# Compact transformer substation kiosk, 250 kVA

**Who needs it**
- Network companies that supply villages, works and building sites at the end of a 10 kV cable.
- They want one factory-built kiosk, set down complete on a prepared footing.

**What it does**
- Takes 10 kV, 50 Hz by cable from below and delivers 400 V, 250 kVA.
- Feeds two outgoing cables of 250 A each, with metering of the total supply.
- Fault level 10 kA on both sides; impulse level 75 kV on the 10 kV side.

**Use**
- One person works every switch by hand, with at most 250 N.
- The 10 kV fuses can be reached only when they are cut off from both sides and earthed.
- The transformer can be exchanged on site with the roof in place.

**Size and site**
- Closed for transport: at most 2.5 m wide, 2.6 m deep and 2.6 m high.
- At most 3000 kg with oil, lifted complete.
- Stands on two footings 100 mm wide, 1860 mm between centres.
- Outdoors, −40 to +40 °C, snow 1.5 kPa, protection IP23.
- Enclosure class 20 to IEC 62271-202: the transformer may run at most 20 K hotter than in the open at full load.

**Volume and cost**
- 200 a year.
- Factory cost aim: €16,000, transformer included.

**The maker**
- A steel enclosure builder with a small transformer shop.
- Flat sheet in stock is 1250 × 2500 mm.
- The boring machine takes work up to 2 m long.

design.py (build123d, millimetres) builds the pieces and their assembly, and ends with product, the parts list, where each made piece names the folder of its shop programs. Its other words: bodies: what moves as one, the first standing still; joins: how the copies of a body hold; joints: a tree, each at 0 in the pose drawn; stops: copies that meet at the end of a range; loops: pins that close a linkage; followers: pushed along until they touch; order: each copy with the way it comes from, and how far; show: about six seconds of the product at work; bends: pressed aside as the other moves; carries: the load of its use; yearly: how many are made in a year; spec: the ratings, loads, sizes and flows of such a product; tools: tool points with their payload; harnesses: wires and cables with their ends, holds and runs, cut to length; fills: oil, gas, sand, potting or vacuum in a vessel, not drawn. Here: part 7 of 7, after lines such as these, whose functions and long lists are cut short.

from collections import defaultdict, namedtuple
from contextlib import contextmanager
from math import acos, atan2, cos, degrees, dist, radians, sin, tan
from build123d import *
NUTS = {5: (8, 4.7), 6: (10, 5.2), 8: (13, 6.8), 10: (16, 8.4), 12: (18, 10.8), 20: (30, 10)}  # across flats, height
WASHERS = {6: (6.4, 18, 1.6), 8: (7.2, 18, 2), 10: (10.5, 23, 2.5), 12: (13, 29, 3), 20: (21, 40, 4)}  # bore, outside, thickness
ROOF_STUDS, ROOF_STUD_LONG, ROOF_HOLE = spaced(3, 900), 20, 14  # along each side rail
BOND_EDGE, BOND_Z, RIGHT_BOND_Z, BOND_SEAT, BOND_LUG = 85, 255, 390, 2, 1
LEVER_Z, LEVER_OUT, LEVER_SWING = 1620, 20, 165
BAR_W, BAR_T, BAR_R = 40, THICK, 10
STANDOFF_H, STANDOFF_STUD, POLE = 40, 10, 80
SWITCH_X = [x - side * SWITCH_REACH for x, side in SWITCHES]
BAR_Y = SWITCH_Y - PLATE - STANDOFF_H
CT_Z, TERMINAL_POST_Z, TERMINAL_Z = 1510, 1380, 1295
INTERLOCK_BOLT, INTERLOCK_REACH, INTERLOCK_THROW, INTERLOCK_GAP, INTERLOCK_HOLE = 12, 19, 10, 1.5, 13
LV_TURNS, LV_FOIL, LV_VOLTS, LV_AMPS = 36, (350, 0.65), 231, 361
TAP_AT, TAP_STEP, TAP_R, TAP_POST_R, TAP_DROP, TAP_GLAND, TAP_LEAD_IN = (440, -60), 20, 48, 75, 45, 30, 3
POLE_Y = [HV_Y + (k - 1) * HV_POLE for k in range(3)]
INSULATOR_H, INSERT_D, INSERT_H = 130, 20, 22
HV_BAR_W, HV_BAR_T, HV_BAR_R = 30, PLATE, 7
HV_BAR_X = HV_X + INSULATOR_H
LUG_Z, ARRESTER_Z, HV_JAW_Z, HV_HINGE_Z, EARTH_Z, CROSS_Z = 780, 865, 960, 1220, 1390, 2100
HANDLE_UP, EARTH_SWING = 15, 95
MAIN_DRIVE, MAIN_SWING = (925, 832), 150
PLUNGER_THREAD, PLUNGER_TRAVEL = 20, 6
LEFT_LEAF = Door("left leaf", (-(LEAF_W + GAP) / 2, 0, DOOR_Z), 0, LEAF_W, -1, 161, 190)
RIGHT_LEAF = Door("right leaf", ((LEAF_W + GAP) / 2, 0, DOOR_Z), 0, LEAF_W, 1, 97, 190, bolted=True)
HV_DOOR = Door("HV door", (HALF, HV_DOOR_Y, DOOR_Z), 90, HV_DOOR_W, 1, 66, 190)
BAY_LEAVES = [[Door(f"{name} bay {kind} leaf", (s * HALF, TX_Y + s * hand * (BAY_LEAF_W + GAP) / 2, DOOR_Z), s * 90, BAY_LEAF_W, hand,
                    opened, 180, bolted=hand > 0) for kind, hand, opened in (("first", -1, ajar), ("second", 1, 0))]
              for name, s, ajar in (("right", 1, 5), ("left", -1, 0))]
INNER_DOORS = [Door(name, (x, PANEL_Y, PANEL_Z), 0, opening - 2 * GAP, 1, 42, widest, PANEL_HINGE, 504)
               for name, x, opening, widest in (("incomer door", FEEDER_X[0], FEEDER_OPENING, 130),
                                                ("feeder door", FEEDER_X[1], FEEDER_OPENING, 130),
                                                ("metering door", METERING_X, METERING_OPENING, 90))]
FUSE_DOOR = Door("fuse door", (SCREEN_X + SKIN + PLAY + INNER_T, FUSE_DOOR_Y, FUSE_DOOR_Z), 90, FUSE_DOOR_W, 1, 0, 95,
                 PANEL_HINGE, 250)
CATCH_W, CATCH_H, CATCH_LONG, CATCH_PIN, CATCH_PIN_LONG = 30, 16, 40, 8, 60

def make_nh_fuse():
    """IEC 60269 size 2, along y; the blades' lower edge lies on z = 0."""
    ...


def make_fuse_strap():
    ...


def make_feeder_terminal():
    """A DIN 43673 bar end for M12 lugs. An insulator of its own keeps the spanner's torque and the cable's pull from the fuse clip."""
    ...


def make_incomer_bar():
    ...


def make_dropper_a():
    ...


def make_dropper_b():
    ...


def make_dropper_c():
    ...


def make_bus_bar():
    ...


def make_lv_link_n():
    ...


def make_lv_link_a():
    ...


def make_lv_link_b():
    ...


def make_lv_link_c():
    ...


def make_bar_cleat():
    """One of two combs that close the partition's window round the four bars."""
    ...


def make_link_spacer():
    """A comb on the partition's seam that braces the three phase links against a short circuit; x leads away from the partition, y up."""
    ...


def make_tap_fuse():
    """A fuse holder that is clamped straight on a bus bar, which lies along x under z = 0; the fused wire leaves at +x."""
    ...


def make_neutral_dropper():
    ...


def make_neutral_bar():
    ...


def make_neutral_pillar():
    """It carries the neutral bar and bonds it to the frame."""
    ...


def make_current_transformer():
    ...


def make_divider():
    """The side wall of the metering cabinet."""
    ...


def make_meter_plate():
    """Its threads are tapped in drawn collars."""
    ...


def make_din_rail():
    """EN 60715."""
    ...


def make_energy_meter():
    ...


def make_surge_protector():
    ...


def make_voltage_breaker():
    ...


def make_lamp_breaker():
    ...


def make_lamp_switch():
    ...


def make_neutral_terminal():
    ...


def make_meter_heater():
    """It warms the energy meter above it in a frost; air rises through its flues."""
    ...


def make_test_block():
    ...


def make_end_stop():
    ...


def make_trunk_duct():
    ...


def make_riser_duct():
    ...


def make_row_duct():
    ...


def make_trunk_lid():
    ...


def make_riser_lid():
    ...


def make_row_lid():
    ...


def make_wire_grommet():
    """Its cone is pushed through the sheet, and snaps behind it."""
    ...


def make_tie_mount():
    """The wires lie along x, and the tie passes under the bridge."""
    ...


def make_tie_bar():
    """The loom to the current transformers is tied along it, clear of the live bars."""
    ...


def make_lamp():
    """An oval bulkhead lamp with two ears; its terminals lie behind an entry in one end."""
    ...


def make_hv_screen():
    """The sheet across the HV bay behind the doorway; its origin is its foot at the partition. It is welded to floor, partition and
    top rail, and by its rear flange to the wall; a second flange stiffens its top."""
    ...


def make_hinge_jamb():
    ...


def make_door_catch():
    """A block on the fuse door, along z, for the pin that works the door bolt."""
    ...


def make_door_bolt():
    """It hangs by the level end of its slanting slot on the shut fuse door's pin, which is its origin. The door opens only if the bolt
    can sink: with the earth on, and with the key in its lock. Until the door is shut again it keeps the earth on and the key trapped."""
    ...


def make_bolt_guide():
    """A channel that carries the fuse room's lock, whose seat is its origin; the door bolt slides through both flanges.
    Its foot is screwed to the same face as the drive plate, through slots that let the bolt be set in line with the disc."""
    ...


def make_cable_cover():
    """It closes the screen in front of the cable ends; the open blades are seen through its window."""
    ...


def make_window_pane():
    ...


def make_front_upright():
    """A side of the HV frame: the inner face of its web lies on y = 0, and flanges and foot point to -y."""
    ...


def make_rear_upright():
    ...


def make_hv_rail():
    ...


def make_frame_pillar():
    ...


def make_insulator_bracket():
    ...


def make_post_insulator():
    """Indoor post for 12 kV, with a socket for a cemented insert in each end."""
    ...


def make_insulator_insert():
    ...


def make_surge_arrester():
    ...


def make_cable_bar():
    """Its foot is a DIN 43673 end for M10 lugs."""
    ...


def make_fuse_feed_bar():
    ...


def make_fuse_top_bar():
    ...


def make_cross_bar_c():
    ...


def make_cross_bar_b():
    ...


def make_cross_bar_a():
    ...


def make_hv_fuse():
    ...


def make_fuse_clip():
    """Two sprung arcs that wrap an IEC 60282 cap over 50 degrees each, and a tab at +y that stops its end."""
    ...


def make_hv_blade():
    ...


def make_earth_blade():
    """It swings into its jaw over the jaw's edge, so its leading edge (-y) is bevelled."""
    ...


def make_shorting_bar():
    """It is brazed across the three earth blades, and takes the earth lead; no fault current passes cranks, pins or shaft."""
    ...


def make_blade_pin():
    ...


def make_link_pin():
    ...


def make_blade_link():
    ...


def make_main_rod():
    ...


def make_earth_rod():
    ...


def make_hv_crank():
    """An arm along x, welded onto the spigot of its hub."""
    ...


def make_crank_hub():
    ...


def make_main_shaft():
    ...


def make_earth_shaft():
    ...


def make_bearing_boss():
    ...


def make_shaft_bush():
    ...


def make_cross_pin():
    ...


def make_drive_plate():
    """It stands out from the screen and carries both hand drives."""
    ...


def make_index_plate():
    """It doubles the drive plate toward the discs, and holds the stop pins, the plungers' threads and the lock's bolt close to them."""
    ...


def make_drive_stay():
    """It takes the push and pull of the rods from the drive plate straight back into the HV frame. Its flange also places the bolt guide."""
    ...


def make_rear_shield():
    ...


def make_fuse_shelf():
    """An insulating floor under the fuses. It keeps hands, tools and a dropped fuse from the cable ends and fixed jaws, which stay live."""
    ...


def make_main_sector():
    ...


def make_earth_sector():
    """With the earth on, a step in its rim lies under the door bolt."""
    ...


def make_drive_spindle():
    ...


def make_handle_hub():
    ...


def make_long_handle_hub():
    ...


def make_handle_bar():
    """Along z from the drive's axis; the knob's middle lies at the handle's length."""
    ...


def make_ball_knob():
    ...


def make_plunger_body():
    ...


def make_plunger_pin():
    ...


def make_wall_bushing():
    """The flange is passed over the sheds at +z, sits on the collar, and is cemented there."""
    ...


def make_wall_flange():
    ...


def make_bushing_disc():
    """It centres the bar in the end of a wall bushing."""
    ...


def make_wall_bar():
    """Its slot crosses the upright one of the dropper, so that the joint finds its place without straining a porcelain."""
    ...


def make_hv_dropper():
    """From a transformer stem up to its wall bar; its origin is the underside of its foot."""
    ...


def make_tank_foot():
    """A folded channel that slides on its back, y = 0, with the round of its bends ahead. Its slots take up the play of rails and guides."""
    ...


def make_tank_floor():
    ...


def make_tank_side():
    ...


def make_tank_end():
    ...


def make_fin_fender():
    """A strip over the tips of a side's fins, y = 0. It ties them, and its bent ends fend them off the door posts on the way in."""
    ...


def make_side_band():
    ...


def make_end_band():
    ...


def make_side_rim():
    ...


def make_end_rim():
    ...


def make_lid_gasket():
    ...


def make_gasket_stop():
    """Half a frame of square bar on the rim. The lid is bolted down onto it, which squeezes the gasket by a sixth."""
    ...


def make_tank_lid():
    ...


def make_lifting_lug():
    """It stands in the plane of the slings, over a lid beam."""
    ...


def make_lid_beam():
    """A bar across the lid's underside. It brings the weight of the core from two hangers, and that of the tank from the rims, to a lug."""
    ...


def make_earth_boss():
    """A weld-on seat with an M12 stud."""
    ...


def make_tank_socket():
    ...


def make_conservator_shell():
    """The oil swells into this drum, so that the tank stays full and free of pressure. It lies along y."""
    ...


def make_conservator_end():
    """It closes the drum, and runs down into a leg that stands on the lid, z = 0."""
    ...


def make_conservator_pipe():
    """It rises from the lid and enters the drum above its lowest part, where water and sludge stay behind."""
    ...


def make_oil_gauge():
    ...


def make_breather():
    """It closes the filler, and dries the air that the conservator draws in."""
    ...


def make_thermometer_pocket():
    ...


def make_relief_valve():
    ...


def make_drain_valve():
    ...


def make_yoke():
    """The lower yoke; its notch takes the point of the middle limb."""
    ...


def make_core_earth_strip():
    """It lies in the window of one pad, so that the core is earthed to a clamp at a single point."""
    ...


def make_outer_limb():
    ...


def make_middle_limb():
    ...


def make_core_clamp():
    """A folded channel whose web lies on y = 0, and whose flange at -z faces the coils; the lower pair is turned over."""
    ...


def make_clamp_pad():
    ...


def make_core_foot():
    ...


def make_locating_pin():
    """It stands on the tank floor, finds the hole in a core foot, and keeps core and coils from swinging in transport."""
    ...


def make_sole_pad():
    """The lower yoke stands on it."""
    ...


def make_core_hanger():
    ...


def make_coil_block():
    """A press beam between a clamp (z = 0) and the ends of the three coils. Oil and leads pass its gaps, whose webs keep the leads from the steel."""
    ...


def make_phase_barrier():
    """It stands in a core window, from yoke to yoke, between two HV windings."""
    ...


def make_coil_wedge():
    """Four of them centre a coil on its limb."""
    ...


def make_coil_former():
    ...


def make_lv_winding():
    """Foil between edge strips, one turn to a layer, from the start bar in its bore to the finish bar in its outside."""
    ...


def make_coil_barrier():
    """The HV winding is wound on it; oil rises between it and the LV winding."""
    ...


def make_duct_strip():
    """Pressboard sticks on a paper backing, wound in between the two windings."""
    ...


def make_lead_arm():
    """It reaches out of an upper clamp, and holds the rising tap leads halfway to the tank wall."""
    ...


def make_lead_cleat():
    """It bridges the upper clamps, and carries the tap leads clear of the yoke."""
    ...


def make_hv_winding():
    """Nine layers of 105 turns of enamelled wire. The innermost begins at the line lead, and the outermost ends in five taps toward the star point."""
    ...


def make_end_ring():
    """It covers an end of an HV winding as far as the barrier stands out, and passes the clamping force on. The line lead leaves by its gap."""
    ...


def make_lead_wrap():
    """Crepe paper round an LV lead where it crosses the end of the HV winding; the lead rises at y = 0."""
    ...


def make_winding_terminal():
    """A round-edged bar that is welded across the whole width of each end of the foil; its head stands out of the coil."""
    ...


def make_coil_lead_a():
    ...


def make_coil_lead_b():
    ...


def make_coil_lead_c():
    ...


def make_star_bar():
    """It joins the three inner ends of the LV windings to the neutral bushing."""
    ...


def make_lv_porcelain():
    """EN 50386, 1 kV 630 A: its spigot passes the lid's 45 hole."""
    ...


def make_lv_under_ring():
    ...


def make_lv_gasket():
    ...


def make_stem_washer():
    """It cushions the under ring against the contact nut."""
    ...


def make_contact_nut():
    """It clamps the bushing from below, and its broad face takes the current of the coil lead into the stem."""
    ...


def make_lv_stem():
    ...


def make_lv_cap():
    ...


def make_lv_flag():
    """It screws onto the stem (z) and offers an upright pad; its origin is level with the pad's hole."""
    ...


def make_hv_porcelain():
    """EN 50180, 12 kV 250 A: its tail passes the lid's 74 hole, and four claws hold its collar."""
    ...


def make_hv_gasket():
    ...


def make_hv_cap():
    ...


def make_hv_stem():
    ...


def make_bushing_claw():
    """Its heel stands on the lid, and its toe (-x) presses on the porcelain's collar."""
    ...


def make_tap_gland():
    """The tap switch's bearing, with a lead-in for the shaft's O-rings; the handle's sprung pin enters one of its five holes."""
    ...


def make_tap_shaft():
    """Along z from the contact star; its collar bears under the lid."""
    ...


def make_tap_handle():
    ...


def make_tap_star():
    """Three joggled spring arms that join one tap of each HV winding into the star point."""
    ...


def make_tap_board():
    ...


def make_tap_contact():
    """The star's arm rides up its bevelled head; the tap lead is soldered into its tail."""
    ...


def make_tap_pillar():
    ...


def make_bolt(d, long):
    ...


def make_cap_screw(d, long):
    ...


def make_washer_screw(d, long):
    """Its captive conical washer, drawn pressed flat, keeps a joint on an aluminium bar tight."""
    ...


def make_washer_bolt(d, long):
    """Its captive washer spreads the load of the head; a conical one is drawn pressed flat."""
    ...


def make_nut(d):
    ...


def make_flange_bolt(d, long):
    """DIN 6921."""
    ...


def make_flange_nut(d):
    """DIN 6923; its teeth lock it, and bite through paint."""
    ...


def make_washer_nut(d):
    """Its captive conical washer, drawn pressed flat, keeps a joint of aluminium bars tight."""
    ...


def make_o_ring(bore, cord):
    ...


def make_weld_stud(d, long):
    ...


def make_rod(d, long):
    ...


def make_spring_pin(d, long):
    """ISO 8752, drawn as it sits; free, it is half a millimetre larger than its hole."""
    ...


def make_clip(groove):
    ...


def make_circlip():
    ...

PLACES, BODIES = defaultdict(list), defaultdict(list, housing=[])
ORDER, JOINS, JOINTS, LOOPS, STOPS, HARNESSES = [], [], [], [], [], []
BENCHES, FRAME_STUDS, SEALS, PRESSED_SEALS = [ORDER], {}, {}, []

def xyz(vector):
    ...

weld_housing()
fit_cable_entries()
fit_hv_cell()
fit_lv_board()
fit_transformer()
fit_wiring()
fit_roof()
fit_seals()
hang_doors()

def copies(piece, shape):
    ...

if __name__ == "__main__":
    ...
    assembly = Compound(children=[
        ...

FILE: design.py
        *copies("NH fuse", make_nh_fuse()),  # NH fuse
        *copies("Fuse strap", make_fuse_strap()),  # Fuse strap
        *copies("Feeder terminal", make_feeder_terminal()),  # Feeder terminal
        *copies("Incomer bar", make_incomer_bar()),  # Incomer bar
        *copies("Dropper A", make_dropper_a()),  # Dropper A
        *copies("Dropper B", make_dropper_b()),  # Dropper B
        *copies("Dropper C", make_dropper_c()),  # Dropper C
        *copies("Bus bar", make_bus_bar()),  # Bus bar
        *copies("LV link N", make_lv_link_n()),  # LV link N
        *copies("LV link A", make_lv_link_a()),  # LV link A
        *copies("LV link B", make_lv_link_b()),  # LV link B
        *copies("LV link C", make_lv_link_c()),  # LV link C
        *copies("Bar cleat", make_bar_cleat()),  # Bar cleat
        *copies("Link spacer", make_link_spacer()),  # Link spacer
        *copies("Tap fuse", make_tap_fuse()),  # Tap fuse
        *copies("Neutral dropper", make_neutral_dropper()),  # Neutral dropper
        *copies("Neutral bar", make_neutral_bar()),  # Neutral bar
        *copies("Neutral pillar", make_neutral_pillar()),  # Neutral pillar
        *copies("Current transformer", make_current_transformer()),  # Current transformer
        *copies("Divider", make_divider()),  # Divider
        *copies("Meter plate", make_meter_plate()),  # Meter plate
        *copies("DIN rail", make_din_rail()),  # DIN rail
        *copies("Energy meter", make_energy_meter()),  # Energy meter
        *copies("Surge protector", make_surge_protector()),  # Surge protector
        *copies("Voltage breaker", make_voltage_breaker()),  # Voltage breaker
        *copies("Lamp breaker", make_lamp_breaker()),  # Lamp breaker
        *copies("Lamp switch", make_lamp_switch()),  # Lamp switch
        *copies("Neutral terminal", make_neutral_terminal()),  # Neutral terminal
        *copies("Meter heater", make_meter_heater()),  # Meter heater
        *copies("Test block", make_test_block()),  # Test block
        *copies("End stop", make_end_stop()),  # End stop
        *copies("Trunk duct", make_trunk_duct()),  # Trunk duct
        *copies("Trunk lid", make_trunk_lid()),  # Trunk lid
        *copies("Riser duct", make_riser_duct()),  # Riser duct
        *copies("Riser lid", make_riser_lid()),  # Riser lid
        *copies("Row duct", make_row_duct()),  # Row duct
        *copies("Row lid", make_row_lid()),  # Row lid
        *copies("Wire grommet", make_wire_grommet()),  # Wire grommet
        *copies("Tie mount", make_tie_mount()),  # Tie mount
        *copies("Tie bar", make_tie_bar()),  # Tie bar
        *copies("Lamp", make_lamp()),  # Lamp
        *copies("HV screen", make_hv_screen()),  # HV screen
        *copies("Hinge jamb", make_hinge_jamb()),  # Hinge jamb
        *copies("Door catch", make_door_catch()),  # Door catch
        *copies("Door bolt", make_door_bolt()),  # Door bolt
        *copies("Bolt guide", make_bolt_guide()),  # Bolt guide
        *copies("Cable cover", make_cable_cover()),  # Cable cover
        *copies("Window pane", make_window_pane()),  # Window pane
        *copies("Front upright", make_front_upright()),  # Front upright
        *copies("Rear upright", make_rear_upright()),  # Rear upright
        *copies("HV rail", make_hv_rail()),  # HV rail
        *copies("Frame pillar", make_frame_pillar()),  # Frame pillar
        *copies("Insulator bracket", make_insulator_bracket()),  # Insulator bracket
        *copies("Post insulator", make_post_insulator()),  # Post insulator
        *copies("Insulator insert", make_insulator_insert()),  # Insulator insert
        *copies("Surge arrester", make_surge_arrester()),  # Surge arrester
        *copies("Cable bar", make_cable_bar()),  # Cable bar
        *copies("Fuse feed bar", make_fuse_feed_bar()),  # Fuse feed bar
        *copies("Fuse top bar", make_fuse_top_bar()),  # Fuse top bar
        *copies("Cross bar C", make_cross_bar_c()),  # Cross bar C
        *copies("Cross bar B", make_cross_bar_b()),  # Cross bar B
        *copies("Cross bar A", make_cross_bar_a()),  # Cross bar A
        *copies("HV fuse", make_hv_fuse()),  # HV fuse
        *copies("Fuse clip", make_fuse_clip()),  # Fuse clip
        *copies("HV blade", make_hv_blade()),  # HV blade
        *copies("Earth blade", make_earth_blade()),  # Earth blade
        *copies("Shorting bar", make_shorting_bar()),  # Shorting bar
        *copies("Blade pin", make_blade_pin()),  # Blade pin
        *copies("Link pin", make_link_pin()),  # Link pin
        *copies("Blade link", make_blade_link()),  # Blade link
        *copies("Main rod", make_main_rod()),  # Main rod
        *copies("Earth rod", make_earth_rod()),  # Earth rod
        *copies("HV crank", make_hv_crank()),  # HV crank
        *copies("Crank hub", make_crank_hub()),  # Crank hub
        *copies("Main shaft", make_main_shaft()),  # Main shaft
        *copies("Earth shaft", make_earth_shaft()),  # Earth shaft
        *copies("Bearing boss", make_bearing_boss()),  # Bearing boss
        *copies("Shaft bush", make_shaft_bush()),  # Shaft bush
        *copies("Cross pin", make_cross_pin()),  # Cross pin
        *copies("Drive plate", make_drive_plate()),  # Drive plate
        *copies("Index plate", make_index_plate()),  # Index plate
        *copies("Drive stay", make_drive_stay()),  # Drive stay
        *copies("Rear shield", make_rear_shield()),  # Rear shield
        *copies("Fuse shelf", make_fuse_shelf()),  # Fuse shelf
        *copies("Main sector", make_main_sector()),  # Main sector
        *copies("Earth sector", make_earth_sector()),  # Earth sector
        *copies("Drive spindle", make_drive_spindle()),  # Drive spindle
        *copies("Handle hub", make_handle_hub()),  # Handle hub
        *copies("Long handle hub", make_long_handle_hub()),  # Long handle hub
        *copies("Handle bar", make_handle_bar()),  # Handle bar
        *copies("Ball knob", make_ball_knob()),  # Ball knob
        *copies("Plunger body", make_plunger_body()),  # Plunger body
        *copies("Plunger pin", make_plunger_pin()),  # Plunger pin
        *copies("Wall bushing", make_wall_bushing()),  # Wall bushing
        *copies("Wall flange", make_wall_flange()),  # Wall flange
        *copies("Bushing disc", make_bushing_disc()),  # Bushing disc
        *copies("Wall bar", make_wall_bar()),  # Wall bar
        *copies("HV dropper", make_hv_dropper()),  # HV dropper
        *copies("Tank foot", make_tank_foot()),  # Tank foot
        *copies("Tank floor", make_tank_floor()),  # Tank floor
        *copies("Tank side", make_tank_side()),  # Tank side
        *copies("Tank end", make_tank_end()),  # Tank end
        *copies("Fin fender", make_fin_fender()),  # Fin fender
        *copies("Side band", make_side_band()),  # Side band
        *copies("End band", make_end_band()),  # End band
        *copies("Side rim", make_side_rim()),  # Side rim
        *copies("End rim", make_end_rim()),  # End rim
        *copies("Lid gasket", make_lid_gasket()),  # Lid gasket
        *copies("Gasket stop", make_gasket_stop()),  # Gasket stop
        *copies("Tank lid", make_tank_lid()),  # Tank lid
        *copies("Lifting lug", make_lifting_lug()),  # Lifting lug
        *copies("Lid beam", make_lid_beam()),  # Lid beam
        *copies("Tank socket", make_tank_socket()),  # Tank socket
        *copies("Conservator shell", make_conservator_shell()),  # Conservator shell
        *copies("Conservator end", make_conservator_end()),  # Conservator end
        *copies("Conservator pipe", make_conservator_pipe()),  # Conservator pipe
        *copies("Earth boss", make_earth_boss()),  # Earth boss
        *copies("Oil gauge", make_oil_gauge()),  # Oil gauge
        *copies("Breather", make_breather()),  # Breather
        *copies("Thermometer pocket", make_thermometer_pocket()),  # Thermometer pocket
        *copies("Relief valve", make_relief_valve()),  # Relief valve
        *copies("Drain valve", make_drain_valve()),  # Drain valve
        *copies("Yoke", make_yoke()),  # Yoke
        *copies("Outer limb", make_outer_limb()),  # Outer limb
        *copies("Middle limb", make_middle_limb()),  # Middle limb
        *copies("Core clamp", make_core_clamp()),  # Core clamp
        *copies("Core earth strip", make_core_earth_strip()),  # Core earth strip
        *copies("Clamp pad", make_clamp_pad()),  # Clamp pad
        *copies("Core foot", make_core_foot()),  # Core foot
        *copies("Locating pin", make_locating_pin()),  # Locating pin
        *copies("Sole pad", make_sole_pad()),  # Sole pad
        *copies("Core hanger", make_core_hanger()),  # Core hanger
        *copies("Coil block", make_coil_block()),  # Coil block
        *copies("Phase barrier", make_phase_barrier()),  # Phase barrier
        *copies("Coil wedge", make_coil_wedge()),  # Coil wedge
        *copies("Coil former", make_coil_former()),  # Coil former
        *copies("LV winding", make_lv_winding()),  # LV winding
        *copies("Duct strip", make_duct_strip()),  # Duct strip
        *copies("Coil barrier", make_coil_barrier()),  # Coil barrier
        *copies("HV winding", make_hv_winding()),  # HV winding
        *copies("End ring", make_end_ring()),  # End ring
        *copies("Winding terminal", make_winding_terminal()),  # Winding terminal
        *copies("Coil lead A", make_coil_lead_a()),  # Coil lead A
        *copies("Coil lead B", make_coil_lead_b()),  # Coil lead B
        *copies("Coil lead C", make_coil_lead_c()),  # Coil lead C
        *copies("Star bar", make_star_bar()),  # Star bar
        *copies("Lead wrap", make_lead_wrap()),  # Lead wrap
        *copies("Lead arm", make_lead_arm()),  # Lead arm
        *copies("Lead cleat", make_lead_cleat()),  # Lead cleat
        *copies("LV porcelain", make_lv_porcelain()),  # LV porcelain
        *copies("LV under ring", make_lv_under_ring()),  # LV under ring
        *copies("LV gasket", make_lv_gasket()),  # LV gasket
        *copies("Stem washer", make_stem_washer()),  # Stem washer
        *copies("Contact nut", make_contact_nut()),  # Contact nut
        *copies("LV stem", make_lv_stem()),  # LV stem
        *copies("LV cap", make_lv_cap()),  # LV cap
        *copies("LV flag", make_lv_flag()),  # LV flag
        *copies("HV porcelain", make_hv_porcelain()),  # HV porcelain
        *copies("HV gasket", make_hv_gasket()),  # HV gasket
        *copies("HV stem", make_hv_stem()),  # HV stem
        *copies("HV cap", make_hv_cap()),  # HV cap
        *copies("Bushing claw", make_bushing_claw()),  # Bushing claw
        *copies("Claw stud", make_weld_stud(10, 45)),  # Claw stud
        *copies("Tap gland", make_tap_gland()),  # Tap gland
        *copies("Tap shaft", make_tap_shaft()),  # Tap shaft
        *copies("Tap handle", make_tap_handle()),  # Tap handle
        *copies("Tap star", make_tap_star()),  # Tap star
        *copies("Tap board", make_tap_board()),  # Tap board
        *copies("Tap contact", make_tap_contact()),  # Tap contact
        *copies("Tap pillar", make_tap_pillar()),  # Tap pillar
        *copies("Bolt M6x16", make_bolt(6, 16)),  # Bolt M6x16
        *copies("Bolt M6x20", make_bolt(6, 20)),  # Bolt M6x20
        *copies("Bolt M8x12", make_bolt(8, 12)),  # Bolt M8x12
        *copies("Bolt M8x20", make_bolt(8, 20)),  # Bolt M8x20
        *copies("Bolt M8x25", make_bolt(8, 25)),  # Bolt M8x25
        *copies("Bolt M10x20", make_bolt(10, 20)),  # Bolt M10x20
        *copies("Bolt M10x30", make_bolt(10, 30)),  # Bolt M10x30
        *copies("Bolt M12x25", make_bolt(12, 25)),  # Bolt M12x25
        *copies("Bolt M12x180", make_bolt(12, 180)),  # Bolt M12x180
        *copies("Cap screw M5x8", make_cap_screw(5, 8)),  # Cap screw M5x8
        *copies("Cap screw M6x12", make_cap_screw(6, 12)),  # Cap screw M6x12
        *copies("Cap screw M8x16", make_cap_screw(8, 16)),  # Cap screw M8x16
        *copies("Cap screw M8x20", make_cap_screw(8, 20)),  # Cap screw M8x20
        *copies("E-clip 5", make_clip(5)),  # E-clip 5
        *copies("E-clip 6", make_clip(6)),  # E-clip 6
        *copies("Circlip 20", make_circlip()),  # Circlip 20
        *copies("Flange bolt M6x12", make_flange_bolt(6, 12)),  # Flange bolt M6x12
        *copies("Flange bolt M6x16", make_flange_bolt(6, 16)),  # Flange bolt M6x16
        *copies("Flange bolt M8x16", make_flange_bolt(8, 16)),  # Flange bolt M8x16
        *copies("Flange bolt M8x20", make_flange_bolt(8, 20)),  # Flange bolt M8x20
        *copies("Flange bolt M12x20", make_flange_bolt(12, 20)),  # Flange bolt M12x20
        *copies("Flange nut M6", make_flange_nut(6)),  # Flange nut M6
        *copies("Flange nut M8", make_flange_nut(8)),  # Flange nut M8
        *copies("Flange nut M12", make_flange_nut(12)),  # Flange nut M12
        *copies("Nut M6", make_nut(6)),  # Nut M6
        *copies("Nut M10", make_nut(10)),  # Nut M10
        *copies("Nut M12", make_nut(12)),  # Nut M12
        *copies("O-ring 12x2.5", make_o_ring(12, 2.5)),  # O-ring 12x2.5
        *copies("O-ring 12x4", make_o_ring(12, 4)),  # O-ring 12x4
        *copies("O-ring 20x4", make_o_ring(20, 4)),  # O-ring 20x4

        *copies("Spring pin 6x20", make_spring_pin(6, 20)),  # Spring pin 6x20
        *copies("Spring pin 8x26", make_spring_pin(8, 26)),  # Spring pin 8x26
        *copies("Spring pin 8x32", make_spring_pin(8, 32)),  # Spring pin 8x32
        *copies("Spring pin 8x60", make_spring_pin(CATCH_PIN, CATCH_PIN_LONG)),  # Spring pin 8x60
        *copies("Stud M12x500", make_rod(12, 500)),  # Stud M12x500
        *copies("Thin nut M20", make_nut(20)),  # Thin nut M20
        *copies("Washer bolt M6x16", make_washer_bolt(6, 16)),  # Washer bolt M6x16
        *copies("Washer bolt M10x25", make_washer_bolt(10, 25)),  # Washer bolt M10x25
        *copies("Washer bolt M12x30", make_washer_bolt(12, 30)),  # Washer bolt M12x30
        *copies("Washer bolt M12x35", make_washer_bolt(12, 35)),  # Washer bolt M12x35
        *copies("Washer nut M10", make_washer_nut(10)),  # Washer nut M10
        *copies("Washer nut M12", make_washer_nut(12)),  # Washer nut M12
        *copies("Washer nut M20", make_washer_nut(20)),  # Washer nut M20
        *copies("Washer screw M8x20", make_washer_screw(8, 20)),  # Washer screw M8x20
    ])

STEEL, TURNED, BAR, CORE = "mild steel S235", "free-cutting steel 11SMnPb30", "aluminium 1350", "grain-oriented electrical steel"
DARK, LIGHT, TANK = "#565e66 paint", "#c3c7cb paint", "#7d878c paint"
GLAZE, BOARD, GLASS_EPOXY = "#5b2f1f plastic", "#b98d52 plastic", "#b9c08a plastic"


def made(name, material, finish, **more):
    return {name: {"folder": name.lower().replace(" ", "_"), "material": material, "finish": finish, **more}}


def bought(name, sold_as, material, finish, grams, *threads, **more):
    return {name: {"bought": sold_as, "material": material, "finish": finish, "grams": grams, **({"threads": threads} if threads else {}), **more}}


def thread(male, d, pitch, start, end, x=0):
    return {"male": male, "d": d, "pitch": pitch, "from": [x, 0, start], "to": [x, 0, end]}


def closed(*doors):
    return {door.name: -door.opened for door in doors}


def locked(*doors):
    """Every latch, lock and shoot bolt of these doors at the end of its travel."""
    return {catch["name"]: catch["range"][1] for door in doors for catch in JOINTS if catch["on"] == door.name}


LEVERS = [f"lever {n}" for n in (1, 2, 3)]
PLUNGERS = ("earthing plunger", "main plunger")
FIRST_LEAF, SECOND_LEAF = BAY_LEAVES[0]
INTERLOCK = "trapped-key bolt interlock, face mounted, bolt 12, throw 10; a set of three with one key"

product = {
    "name": "Kiosk transformer substation 250 kVA",
    "yearly": 200,
    "pieces": {
        **made("Skid", STEEL, DARK),
        **made("Skid cap", STEEL, DARK),
        **made("Trunnion", "steel S355", DARK),
        **made("Trunnion head", STEEL, DARK),
        **made("Trunnion plate", "steel S355", DARK),
        **made("Sill", STEEL, LIGHT),
        **made("Side beam", STEEL, LIGHT),
        **made("Cross beam", STEEL, LIGHT),
        **made("Earth strip", STEEL, DARK),
        **made("LV floor", STEEL, LIGHT),
        **made("Bay floor", STEEL, LIGHT),
        **made("HV floor", STEEL, LIGHT),
        **bought("Cable grommet", "blind cable grommet for a 90 hole", "rubber EPDM", "black rubber", 45),
        **made("Transformer rail", STEEL, LIGHT),
        **made("Rail guide", STEEL, LIGHT),
        **made("Corner post", STEEL, DARK),
        **made("Mullion", STEEL, DARK),
        **made("End rail", STEEL, LIGHT),
        **made("Side rail", STEEL, LIGHT),
        **made("Front head stop", STEEL, DARK),
        **made("Bay head stop", STEEL, DARK),
        **made("HV head stop", STEEL, DARK),
        **bought("Jamb seal", "self-adhesive hollow D seal 12 x 9, EPDM sponge, 60 N/m at 37%, 1900 long", "foam", "dark grey rubber", 46),
        **bought("Front head seal", "self-adhesive hollow D seal 12 x 9, EPDM sponge, 60 N/m at 37%, 890 long", "foam", "dark grey rubber", 21),
        **bought("Bay head seal", "self-adhesive hollow D seal 12 x 9, EPDM sponge, 60 N/m at 37%, 330 long", "foam", "dark grey rubber", 8),
        **bought("HV head seal", "self-adhesive hollow D seal 12 x 9, EPDM sponge, 60 N/m at 37%, 770 long", "foam", "dark grey rubber", 19),
        **made("LV wall pan", STEEL, DARK),
        **made("HV wall pan", STEEL, DARK),
        **made("Rear wall pan", STEEL, DARK),
        **made("LV partition left", STEEL, LIGHT),
        **made("LV partition right", STEEL, LIGHT),
        **made("HV partition left", STEEL, LIGHT),
        **made("HV partition right", STEEL, LIGHT),
        **made("Hatch cover", STEEL, LIGHT),
        **made("Hatch staple", STEEL, LIGHT),
        **made("Barrier hook", STEEL, LIGHT),
        **made("Barrier", "pine", "red paint"),
        **made("Gable", STEEL, LIGHT),
        **made("Fascia", STEEL, LIGHT),
        **made("Roof web", STEEL, LIGHT),
        **made("Ridge bar", STEEL, LIGHT),
        **made("Roof sheet", STEEL, LIGHT),
        **bought("Roof stud", "weld stud M10 x 20, ISO 13918 RD", STEEL, "zinc steel", 11, thread(True, 10, 1.5, 4, ROOF_STUD_LONG)),
        **made("Door stile", STEEL, DARK),
        **made("Leaf rail", STEEL, DARK),
        **made("HV door rail", STEEL, DARK),
        **made("Bay leaf rail", STEEL, DARK),
        **made("Left leaf", STEEL, DARK),
        **made("Right leaf", STEEL, DARK),
        **made("HV door", STEEL, DARK),
        **made("First bay leaf", "steel DC01", DARK),
        **made("Second bay leaf", "steel DC01", DARK),
        **bought("Vent mesh", "welded wire mesh 12.7 x 25.4 x 1.2, pan 331 x 687", STEEL, DARK, 490),
        **bought("Gate hinge pin", "weld-on lift-off hinge 16 x 110", STEEL, DARK, 125),
        **bought("Gate hinge socket", "weld-on lift-off hinge 16 x 110", STEEL, DARK, 95),
        **bought("Panel hinge pin", "weld-on lift-off hinge 12 x 60", STEEL, LIGHT, 42),
        **bought("Panel hinge socket", "weld-on lift-off hinge 12 x 60", STEEL, DARK, 30),
        **bought("Right lock case", "weld-in box deadlock 116 x 146, cranked bolt, right hand", STEEL, DARK, 900),
        **bought("Right lock bolt", "weld-in box deadlock 116 x 146, cranked bolt, right hand", STEEL, DARK, 155),
        **bought("Left lock case", "weld-in box deadlock 116 x 146, cranked bolt, left hand", STEEL, DARK, 900),
        **bought("Left lock bolt", "weld-in box deadlock 116 x 146, cranked bolt, left hand", STEEL, DARK, 155),
        **bought("Shoot bolt case", "weld-on shoot bolt 10 x 140 with friction spring", STEEL, DARK, 190),
        **bought("Shoot bolt rod", "weld-on shoot bolt 10 x 140 with friction spring", STEEL, DARK, 100),
        **made("Packing plate", STEEL, DARK),
        **made("Astragal", STEEL, DARK),
        **made("Hasp", STEEL, DARK),
        **made("Door stay", "steel C45", "zinc steel"),
        **made("Door handle", STEEL, DARK),
        **bought("Bond stud", "earthing weld stud M6 x 16 with a seat 22 across", STEEL, "zinc steel", 9,
                 thread(True, 6, 1, BOND_SEAT, 16)),
        **made("Feeder door", STEEL, DARK),
        **made("Metering door", STEEL, DARK),
        **made("Fuse door", STEEL, DARK),
        **bought("Latch body", "weld-in quarter-turn latch, square key, tongue 50", STEEL, "zinc steel", 60),
        **bought("Latch tongue", "weld-in quarter-turn latch, square key, tongue 50", STEEL, "blackened steel", 45),
        **bought("Warning sign", "self-adhesive warning triangle 150, rigid PVC", "PVC", "#e2c012 plastic", 13),
        **made("Kick strip", STEEL, LIGHT),
        **made("Plain post", STEEL, LIGHT),
        **made("Lever post", STEEL, LIGHT),
        **made("Stile", STEEL, LIGHT),
        **made("Header", STEEL, LIGHT),
        **made("Instrument strip", STEEL, DARK),
        **bought("Ammeter", "panel ammeter 80 x 80, 400/5 A, snap-in", "PC V0", "white plastic", 180),
        **bought("Voltmeter", "panel voltmeter 80 x 80, 500 V, snap-in", "PC V0", "white plastic", 180),
        **made("Lever bracket", "aluminium 6061-T6", "aluminium"),
        **made("Lever", "aluminium 6061-T6", "chrome"),
        **bought("Lever grip", "tapered handle 26 x 90 with stud M8 x 12", "bakelite", "black plastic", 55,
                 thread(True, 8, 1.25, 0, -12)),
        **made("Lever rod", STEEL, "zinc steel"),
        **made("Rod end", STEEL, "zinc steel"),
        **made("Post stay", STEEL, LIGHT),
        **bought("Interlock case", INTERLOCK, "brass", "brass", 620),
        **bought("Interlock bolt", INTERLOCK, "stainless steel", "stainless steel", 55),
        **bought("Interlock key", INTERLOCK, "brass", "brass", 30),
        **made("Interlock plate", STEEL, LIGHT),
        **made("LV crank", STEEL, "zinc steel"),
        **made("LV crank pin", TURNED, "zinc steel"),
        **made("LV shaft", "G10 laminate", GLASS_EPOXY),
        **made("LV blade", "copper ETP", "copper"),
        **made("Contact jaw", "copper CuCr1Zr", "copper"),
        **bought("NH clip", "NH2 fuse clip 400 A, silver-plated copper with steel pressure spring, hole M8", "copper", "silver", 95),
        **made("Hinge jaw", "copper CuCr1Zr", "copper"),
        **made("Jaw spring", "stainless spring steel 301", "stainless steel", flexible=True),
        **made("Hinge spring", "stainless spring steel 301", "stainless steel", flexible=True),
        **made("Arc chute", "ceramic steatite", "#d9d2bf plastic"),
        **made("Angle cleat", STEEL, LIGHT),
        **made("Switch guard", "PC V0", "clear"),
        **made("Incomer guard", "PC V0", "clear"),
        **made("Incomer base", STEEL, "zinc steel"),
        **made("Switch base", STEEL, "zinc steel"),
        **made("LV rail", STEEL, LIGHT),
        **bought("Bar insulator", "busbar insulator 40 high M8", "BMC with brass inserts", "red plastic", 79,
                 thread(False, 8, 1.25, 0, 14), thread(False, 8, 1.25, STANDOFF_H, STANDOFF_H - 14)),
        **bought("Stud insulator", "busbar insulator 40 high, M8 socket and M8 x 10 stud", "BMC with brass inserts", "red plastic", 86,
                 thread(True, 8, 1.25, 0, -STANDOFF_STUD), thread(False, 8, 1.25, STANDOFF_H, STANDOFF_H - 14)),
        **bought("NH fuse", "NH2 fuse link gG 250 A 500 V", "ceramic steatite with copper blades", "white plastic", 450),
        **made("Fuse strap", BAR, "aluminium"),
        **made("Feeder terminal", BAR, "aluminium"),
        **made("Incomer bar", BAR, "aluminium"),
        **made("Dropper A", BAR, "aluminium"),
        **made("Dropper B", BAR, "aluminium"),
        **made("Dropper C", BAR, "aluminium"),
        **made("Bus bar", BAR, "aluminium"),
        **made("LV link N", BAR, "aluminium"),
        **made("LV link A", BAR, "aluminium"),
        **made("LV link B", BAR, "aluminium"),
        **made("LV link C", BAR, "aluminium"),
        **made("Bar cleat", "GPO-3 laminate", "red plastic"),
        **made("Link spacer", "G10 laminate", GLASS_EPOXY),
        **bought("Tap fuse", "clamp-on busbar fuse holder 14 x 51, with a gG link 32 A 500 V 100 kA", "PA6-GF30 V0", "light grey plastic", 110),
        **made("Neutral dropper", BAR, "aluminium"),
        **made("Neutral bar", BAR, "aluminium"),
        **made("Neutral pillar", STEEL, LIGHT),
        **bought("Current transformer", "current transformer 400/5, window 40.5 x 10.5, with bar clamp",
                 "PC V0 with iron and copper", "black plastic", 350),
        **made("Divider", STEEL, LIGHT),
        **made("Meter plate", "steel DC01", LIGHT),
        **bought("DIN rail", "DIN rail 35 x 7.5, 300 long, slotted", "galvanised steel DX51D", "zinc steel", 95),
        **bought("Energy meter", "energy meter 3-phase 400 V, for 5 A current transformers", "PA6-GF30 V0", "light grey plastic", 480),
        **bought("Surge protector", "rail surge arrester 275 V 40 kA, 3 poles and PEN, with backup fuses and through terminals",
                 "PA6-GF30 V0", "light grey plastic", 284),
        **bought("Voltage breaker", "circuit breaker 3-pole C6 400 V 10 kA", "PA6-GF30 V0", "light grey plastic", 320),
        **bought("Lamp breaker", "circuit breaker 1-pole C6 230 V 10 kA", "PA6-GF30 V0", "light grey plastic", 105),
        **bought("Lamp switch", "rail switch 1-pole 16 A 230 V", "PA6-GF30 V0", "light grey plastic", 70),
        **bought("Neutral terminal", "rail terminal 4 mm2 32 A, bridged pair, blue", "PA6-GF30 V0", "blue plastic", 20),
        **bought("Meter heater", "PTC enclosure heater 230 V 100 W with thermostat and thermal fuse, class II, for a 35 rail",
                 "PA6-GF30 V0", "black plastic", 300),
        **bought("Test block", "sealable meter test terminal block, 10 ways 6 mm2 32 A, with shorting slides", "PA6-GF30 V0", "light grey plastic", 260),
        **bought("End stop", "rail end stop, screw clamp", "PA6-GF30 V0", "grey plastic", 9),
        **bought("Trunk duct", "slotted wiring duct 40 x 40, 1360 long", "PVC", "grey plastic", 330),
        **bought("Trunk lid", "lid for wiring duct 40, 1360 long", "PVC", "grey plastic", 120),
        **bought("Riser duct", "slotted wiring duct 40 x 40, 640 long", "PVC", "grey plastic", 150),
        **bought("Riser lid", "lid for wiring duct 40, 640 long", "PVC", "grey plastic", 60),
        **bought("Row duct", "slotted wiring duct 40 x 40, 330 long", "PVC", "grey plastic", 80),
        **bought("Row lid", "lid for wiring duct 40, 330 long", "PVC", "grey plastic", 30),
        **bought("Wire grommet", "rubber grommet for a 25 mm hole, 25 x 19, 1.5 mm panel", "rubber", "black rubber", 3),
        **bought("Tie mount", "self-adhesive cable tie mount 28 x 28", "PA6", "white plastic", 2),
        **made("Tie bar", STEEL, LIGHT),
        **bought("Lamp", "LED bulkhead lamp 230 V 8 W, IP54, class II", "PC V0", "white plastic", 220),
        **made("Cable bracket", STEEL, LIGHT),
        **made("Cable saddle", STEEL, "zinc steel"),
        **made("HV screen", STEEL, LIGHT),
        **made("Hinge jamb", STEEL, LIGHT),
        **made("Door catch", STEEL, DARK),
        **made("Door bolt", STEEL, "zinc steel"),
        **made("Bolt guide", STEEL, "zinc steel"),
        **made("Cable cover", STEEL, DARK),
        **made("Window pane", "PC", "clear"),
        **made("Front upright", STEEL, LIGHT),
        **made("Rear upright", STEEL, LIGHT),
        **made("HV rail", STEEL, LIGHT),
        **made("Frame pillar", STEEL, LIGHT),
        **made("Insulator bracket", STEEL, LIGHT),
        **made("Post insulator", "porcelain", GLAZE),
        **made("Insulator insert", "brass C360", "brass"),
        **bought("Surge arrester", "metal-oxide surge arrester 12 kV 10 kA, M8 ends", "ceramic ZnO varistor in a polymer housing", "grey plastic", 1300,
                 thread(False, 8, 1.25, 0, 20), thread(False, 8, 1.25, INSULATOR_H, INSULATOR_H - 20)),
        **made("Cable bar", BAR, "aluminium"),
        **made("Fuse feed bar", BAR, "aluminium"),
        **made("Fuse top bar", BAR, "aluminium"),
        **made("Cross bar C", BAR, "aluminium"),
        **made("Cross bar B", BAR, "aluminium"),
        **made("Cross bar A", BAR, "aluminium"),
        **bought("HV fuse", "HV fuse link 12 kV 31.5 A, 292 body, sand filled", "porcelain with copper caps", GLAZE, 1700),
        **made("Fuse clip", "phosphor bronze", "bronze"),
        **made("HV blade", "copper ETP", "copper"),
        **made("Earth blade", "copper ETP", "copper"),
        **made("Shorting bar", "copper ETP", "copper"),
        **made("Blade pin", "brass C360", "brass"),
        **made("Link pin", TURNED, "zinc steel"),
        **made("Blade link", "G10 laminate", GLASS_EPOXY),
        **made("Main rod", STEEL, "zinc steel"),
        **made("Earth rod", STEEL, "zinc steel"),
        **made("HV crank", STEEL, "zinc steel"),
        **made("Crank hub", STEEL, "zinc steel"),
        **made("Main shaft", "steel C45", "zinc steel"),
        **made("Earth shaft", "steel C45", "zinc steel"),
        **made("Bearing boss", STEEL, LIGHT),
        **bought("Shaft bush", "flanged sintered bush 20 x 26 x 25, flange 32 x 3", "sintered bronze", "bronze", 42),
        **bought("Cross pin", "grooved pin 6 x 32, ISO 8740", "steel", "zinc steel", 7),
        **made("Drive plate", STEEL, LIGHT),
        **made("Main sector", STEEL, "zinc steel"),
        **made("Earth sector", STEEL, "zinc steel"),
        **made("Drive spindle", STEEL, "zinc steel"),
        **made("Handle hub", STEEL, "red paint"),
        **made("Long handle hub", STEEL, "red paint"),
        **made("Handle bar", STEEL, "red paint"),
        **bought("Ball knob", "ball knob DIN 319 C32, M8, white", "melamine", "white plastic", 22,
                 thread(False, 8, 1.25, -13, 2)),
        **bought("Plunger body", "index plunger M12x1.5, pin 6, travel 6, no rest position", "zinc steel", "zinc steel", 16,
                 thread(True, 12, 1.5, -1, -PLUNGER_THREAD)),
        **bought("Plunger pin", "index plunger M12x1.5, pin 6, travel 6, no rest position", "steel pin, blackened, with a pa6 knob", "black", 16),
        **made("Wall bushing", "porcelain", GLAZE),
        **made("Wall flange", "aluminium A356", "aluminium"),
        **made("Bushing disc", BAR, "aluminium"),
        **made("Wall bar", BAR, "aluminium"),
        **made("HV dropper", BAR, "aluminium"),
        **made("Tank foot", STEEL, TANK),
        **made("Tank floor", STEEL, TANK),
        **made("Tank side", "steel DC01", TANK),
        **made("Tank end", "steel DC01", TANK),
        **made("Fin fender", STEEL, TANK),
        **made("Side rim", STEEL, TANK),
        **made("End rim", STEEL, TANK),
        **made("Lid gasket", "rubber NBR", "black rubber"),
        **made("Tank lid", STEEL, TANK),
        **made("Lifting lug", STEEL, TANK),
        **made("Lid beam", STEEL, TANK),
        **made("Tank socket", STEEL, TANK),
        **made("Conservator shell", STEEL, TANK),
        **made("Conservator end", STEEL, TANK),
        **made("Conservator pipe", STEEL, TANK),
        **made("Earth boss", STEEL, TANK),
        **bought("Oil gauge", "float oil level gauge M27x2, 280 deep, with sealing ring", "brass and PC", "clear", 180,
                 thread(True, 27, 2, 0, -16)),
        **bought("Breather", "silica gel breather and filler cap M27x2, with sealing ring", "PC and silica gel", "orange plastic", 420,
                 thread(True, 27, 2, 0, -16)),
        **bought("Thermometer pocket", "thermometer pocket M27x2, 110 long, with sealing ring", "brass", "brass", 190,
                 thread(True, 27, 2, 0, -16)),
        **bought("Relief valve", "pressure relief valve 0.3 bar, M27x2, with sealing ring", "brass", "brass", 260,
                 thread(True, 27, 2, 0, -16)),
        **bought("Drain valve", "oil drain and sampling valve M27x2, capped, with sealing ring", "brass", "brass", 280,
                 thread(True, 27, 2, 0, -16)),
        **made("Yoke", CORE, "steel"),
        **made("Outer limb", CORE, "steel"),
        **made("Middle limb", CORE, "steel"),
        **made("Core clamp", STEEL, "steel"),
        **made("Core earth strip", "copper ETP", "copper"),
        **made("Clamp pad", "pressboard", BOARD),
        **made("Core foot", STEEL, "steel"),
        **made("Sole pad", "laminated pressboard", BOARD),
        **made("Core hanger", STEEL, TANK),
        **made("Coil block", "densified wood", "beech"),
        **made("Phase barrier", "pressboard", BOARD),
        **made("Coil wedge", "densified wood", "beech"),
        **made("Coil former", "insulation winding", BOARD),
        **made("LV winding", "aluminium winding", "aluminium"),
        **bought("Duct strip", "ladder duct strip from the roll, sticks 10 x 6 on resin paper, 400 wide", "pressboard", BOARD, 380),
        **made("Coil barrier", "insulation winding", BOARD),
        **made("HV winding", "aluminium winding", "#8a3b1c plastic"),
        **made("End ring", "laminated pressboard", BOARD),
        **made("Winding terminal", BAR, "aluminium"),
        **made("Coil lead A", BAR, "aluminium"),
        **made("Coil lead B", BAR, "aluminium"),
        **made("Coil lead C", BAR, "aluminium"),
        **made("Star bar", BAR, "aluminium"),
        **bought("Lead wrap", "crepe paper tape 20 wide, from the roll, lapped to 1.5 thick", "kraft paper", BOARD, 10),
        **made("Lead arm", "laminated pressboard", BOARD),
        **made("Lead cleat", "laminated pressboard", BOARD),
        **made("LV porcelain", "porcelain", GLAZE),
        **made("LV under ring", "porcelain", GLAZE),
        **made("LV gasket", "rubber NBR", "black rubber"),
        **made("Stem washer", "pressboard", BOARD),
        **made("Contact nut", "brass C360", "brass"),
        **made("LV stem", "brass C360", "brass"),
        **made("LV cap", "brass C360", "brass"),
        **made("LV flag", "brass CW617N", "brass"),
        **made("HV porcelain", "porcelain", GLAZE),
        **made("HV gasket", "rubber NBR", "black rubber"),
        **made("HV stem", "brass C360", "brass"),
        **made("HV cap", "brass C360", "brass"),
        **made("Bushing claw", "aluminium 6061-T6", "aluminium"),
        **bought("Claw stud", "weld stud M10 x 45, ISO 13918 RD", STEEL, "zinc steel", 25,
                 thread(True, 10, 1.5, 5, 45)),
        **made("Tap gland", STEEL, TANK),
        **made("Tap shaft", "G10 laminate", GLASS_EPOXY),
        **made("Tap handle", "aluminium 6061-T6", "aluminium"),
        **made("Tap star", "phosphor bronze", "bronze"),
        **made("Tap board", "G10 laminate", GLASS_EPOXY),
        **made("Tap contact", "brass C360", "brass"),
        **made("Tap pillar", STEEL, TANK),
        **made("Gasket stop", STEEL, TANK),
        **made("Locating pin", STEEL, TANK),
        **made("Side band", STEEL, TANK),
        **made("End band", STEEL, TANK),
        **made("Index plate", STEEL, LIGHT),
        **made("Drive stay", STEEL, LIGHT),
        **made("Rear shield", STEEL, LIGHT),
        **made("Fuse shelf", "GPO-3 laminate", "red plastic"),
        **made("Door stop", STEEL, LIGHT),
        "Bolt M6x16": {"bought": "ISO4017 M6x16"},
        "Bolt M6x20": {"bought": "ISO4017 M6x20"},
        "Bolt M8x12": {"bought": "ISO4017 M8x12"},
        "Bolt M8x20": {"bought": "ISO4017 M8x20"},
        "Bolt M8x25": {"bought": "ISO4017 M8x25"},
        "Bolt M10x20": {"bought": "ISO4017 M10x20"},
        "Bolt M10x30": {"bought": "ISO4017 M10x30"},
        "Bolt M12x25": {"bought": "ISO4017 M12x25"},
        **bought("Bolt M12x180", "hexagon bolt M12 x 180, DIN 931", "steel, class 8.8", "blackened steel", 175, thread(True, 12, 1.75, -144, -180)),
        "Cap screw M5x8": {"bought": "ISO4762 M5x8"},
        "Cap screw M6x12": {"bought": "ISO4762 M6x12"},
        "Cap screw M8x16": {"bought": "ISO4762 M8x16"},
        "Cap screw M8x20": {"bought": "ISO4762 M8x20"},
        "E-clip 5": {"bought": "DIN6799 5"},
        "E-clip 6": {"bought": "DIN6799 6"},
        **bought("Circlip 20", "shaft circlip DIN 471 20 x 1.2, groove 19 x 1.3", "spring steel", "blackened steel", 1.3),
        **bought("Flange bolt M6x12", "serrated hex flange bolt M6 x 12, DIN 6921", "steel, class 8.8", "zinc steel", 7.5, thread(True, 6, 1, -2, -12)),
        **bought("Flange bolt M6x16", "hex flange bolt M6 x 16, DIN 6921", "steel, class 8.8", "zinc steel", 8.2, thread(True, 6, 1, -2, -16)),
        **bought("Flange bolt M8x16", "serrated hex flange bolt M8 x 16, DIN 6921", "steel, class 8.8", "zinc steel", 16, thread(True, 8, 1.25, -1.5, -16)),
        **bought("Flange bolt M8x20", "hex flange bolt M8 x 20, DIN 6921", "steel, class 8.8", "zinc steel", 17, thread(True, 8, 1.25, -2.5, -20)),
        **bought("Flange bolt M12x20", "serrated hex flange bolt M12 x 20, DIN 6921", "steel, class 8.8", "zinc steel", 42,
                 thread(True, 12, 1.75, -3.5, -20)),
        **bought("Flange nut M6", "serrated flange nut M6, DIN 6923", "steel", "zinc steel", 3.4, thread(False, 6, 1, 0, 6)),
        **bought("Flange nut M8", "serrated flange nut M8, DIN 6923", "steel", "zinc steel", 7.9, thread(False, 8, 1.25, 0, 8)),
        **bought("Flange nut M12", "serrated flange nut M12, DIN 6923", "steel", "zinc steel", 22, thread(False, 12, 1.75, 0, 12)),
        "Nut M6": {"bought": "ISO4032 M6"},
        "Nut M10": {"bought": "ISO4032 M10"},
        "Nut M12": {"bought": "ISO4032 M12"},
        "O-ring 12x2.5": {"bought": "ORING 12x2.5"},
        "O-ring 12x4": {"bought": "ORING 12x4"},
        "O-ring 20x4": {"bought": "ORING 20x4"},
        **bought("Spring pin 6x20", "slotted spring pin ISO 8752 6 x 20, heavy duty", "spring steel", "blackened steel", 2.6),
        **bought("Spring pin 8x26", "slotted spring pin ISO 8752 8 x 26, heavy duty", "spring steel", "blackened steel", 5.7),
        **bought("Spring pin 8x32", "slotted spring pin ISO 8752 8 x 32, heavy duty", "spring steel", "blackened steel", 7.1),
        **bought("Spring pin 8x60", "slotted spring pin ISO 8752 8 x 60, heavy duty", "spring steel", "blackened steel", 13.4),
        "Stud M12x500": {"bought": "ROD M12x500"},
        "Thin nut M20": {"bought": "ISO4035 M20", "material": "brass", "finish": "brass"},
        **bought("Washer bolt M6x16", "hexagon bolt M6 x 16 with captive large washer 18 x 1.6, ISO 10644", "steel, class 8.8",
                 "zinc steel", 8.5, thread(True, 6, 1, -1, WASHERS[6][2] - 16)),
        **bought("Washer bolt M10x25", "hexagon bolt M10 x 25 with captive conical spring washer 23 x 2.5, DIN 6900-5", "steel, class 8.8",
                 "zinc steel", 33, thread(True, 10, 1.5, -1, WASHERS[10][2] - 25)),
        **bought("Washer bolt M12x30", "hexagon bolt M12 x 30 with captive conical spring washer 29 x 3, DIN 6900-5", "steel, class 8.8",
                 "zinc steel", 54, thread(True, 12, 1.75, -1, WASHERS[12][2] - 30)),
        **bought("Washer bolt M12x35", "hexagon bolt M12 x 35 with captive conical spring washer 29 x 3, DIN 6900-5", "steel, class 8.8",
                 "zinc steel", 58, thread(True, 12, 1.75, -1, WASHERS[12][2] - 35)),
        **bought("Washer nut M10", "hexagon nut M10 with captive conical spring washer 23 x 2.5", "steel", "zinc steel", 16,
                 thread(False, 10, 1.5, WASHERS[10][2], WASHERS[10][2] + NUTS[10][1])),
        **bought("Washer nut M12", "hexagon nut M12 with captive conical spring washer 29 x 3", "steel", "zinc steel", 27,
                 thread(False, 12, 1.75, WASHERS[12][2], WASHERS[12][2] + NUTS[12][1])),
        **bought("Washer nut M20", "thin hexagon nut M20 with captive conical spring washer 40 x 4", "steel", "zinc steel", 64,
                 thread(False, 20, 2.5, WASHERS[20][2], WASHERS[20][2] + NUTS[20][1])),
        **bought("Washer screw M8x20", "socket button screw M8 x 20 with captive conical spring washer 18 x 2, DIN 6900-5", "steel, class 8.8",
                 "zinc steel", 14, thread(True, 8, 1.25, -1, WASHERS[8][2] - 20)),
    },
    "bodies": dict(BODIES),
    "joins": JOINS,
    "joints": JOINTS,
    "loops": LOOPS,
    "stops": STOPS,
    "followers": [{"joint": "door bolt", "between": ["Door bolt-1", "Spring pin 8x60-1"], "toward": -1}],
    "bends": PRESSED_SEALS,
    "order": ORDER,
    "harnesses": HARNESSES,
    "fills": [{"in": "Tank floor-1", "of": "mineral oil", "litres": 350}],  # 327 in the tank, and 23 in the conservator, which leaves 24 for the swell
    "carries": [{"on": ["Roof sheet-1", "Roof sheet-2"], "newtons": 7500}],  # snow, 1.5 kPa
    "show": [
        {"move": {**{door.name: 42 for door in INNER_DOORS}, HV_DOOR.name: 110, FIRST_LEAF.name: 120}, "seconds": 0.8},
        {"move": dict.fromkeys(LEVERS, LEVER_SWING) | {SECOND_LEAF.name: 85}, "seconds": 0.6},
        {"move": {"incomer lock": INTERLOCK_THROW, "fuse room lock": INTERLOCK_THROW, "tap plunger": PLUNGER_TRAVEL}, "seconds": 0.2},
        {"move": {FUSE_DOOR.name: 80, "tap switch": 2 * TAP_STEP}, "seconds": 0.5},
        {"move": {FUSE_DOOR.name: 0, "tap plunger": 0}, "seconds": 0.5},
        {"move": dict.fromkeys(PLUNGERS, PLUNGER_TRAVEL) | {"fuse room lock": 0, "disconnector lock": INTERLOCK_THROW}, "seconds": 0.2},
        {"move": {"earthing handle": -EARTH_SWING}, "seconds": 0.6},
        {"move": {"main handle": -MAIN_SWING}, "seconds": 0.7},
        {"move": dict.fromkeys([*PLUNGERS, "disconnector lock", "incomer lock"], 0), "seconds": 0.2},
        {"move": dict.fromkeys([*LEVERS, SECOND_LEAF.name], 0), "seconds": 0.7},
        {"move": closed(*INNER_DOORS, FIRST_LEAF) | locked(SECOND_LEAF, FUSE_DOOR), "seconds": 0.7},
        {"move": closed(RIGHT_LEAF, HV_DOOR) | locked(*INNER_DOORS, FIRST_LEAF), "seconds": 0.9},
        {"move": closed(LEFT_LEAF) | locked(RIGHT_LEAF, HV_DOOR), "seconds": 0.8},
        {"move": locked(LEFT_LEAF), "seconds": 0.2},
    ],
    "spec": {
        "grams": 2280000,
        "volts": 10000, "amps": LV_AMPS,  # volts of the HV side, amps of the LV side
        "hz": 50, "ka": 10, "bil_kv": 75, "watts_lost": 4500, "cooling": "ONAN", "ip": "IP23",
        "hot": {"Meter heater-1": 80},  # its touch-safe case
        "swap": {"pull": [0, -1, 0], "grip": "NH fuse-1", "release": "pull out of the sprung jaws", "live": False, "tools": True},
        "loads": [{"joint": name, "newtons": 250} for name in ("lever 1", "main handle", "earthing handle")] + [{"in": "Tank floor-1", "bar": 0.3}],
        "mates": [["NH clip-1", "NH2 base"], ["DIN rail-1", "DIN rail"], ["LV porcelain-1", "bushing 1/630"],
                  ["Tank lid-1", "tank hole 1/630"], ["Tank lid-1", "tank hole 24/250"], ["HV fuse-1", "HV fuse 292"],
                  ["Fuse clip-1", "HV clips 292", xyz(PLACES["HV fuse"][0].position), [0, 0, 1]],
                  ["Feeder terminal-1", "bar end 40", [SWITCH_X[1] - POLE, BAR_Y - BAR_T, TERMINAL_Z + 20], [0, -1, 0]],
                  ["Cable bar-1", "bar end 30", [HV_BAR_X + HV_BAR_T, POLE_Y[0], LUG_Z + 15], [1, 0, 0]]],
    },
}
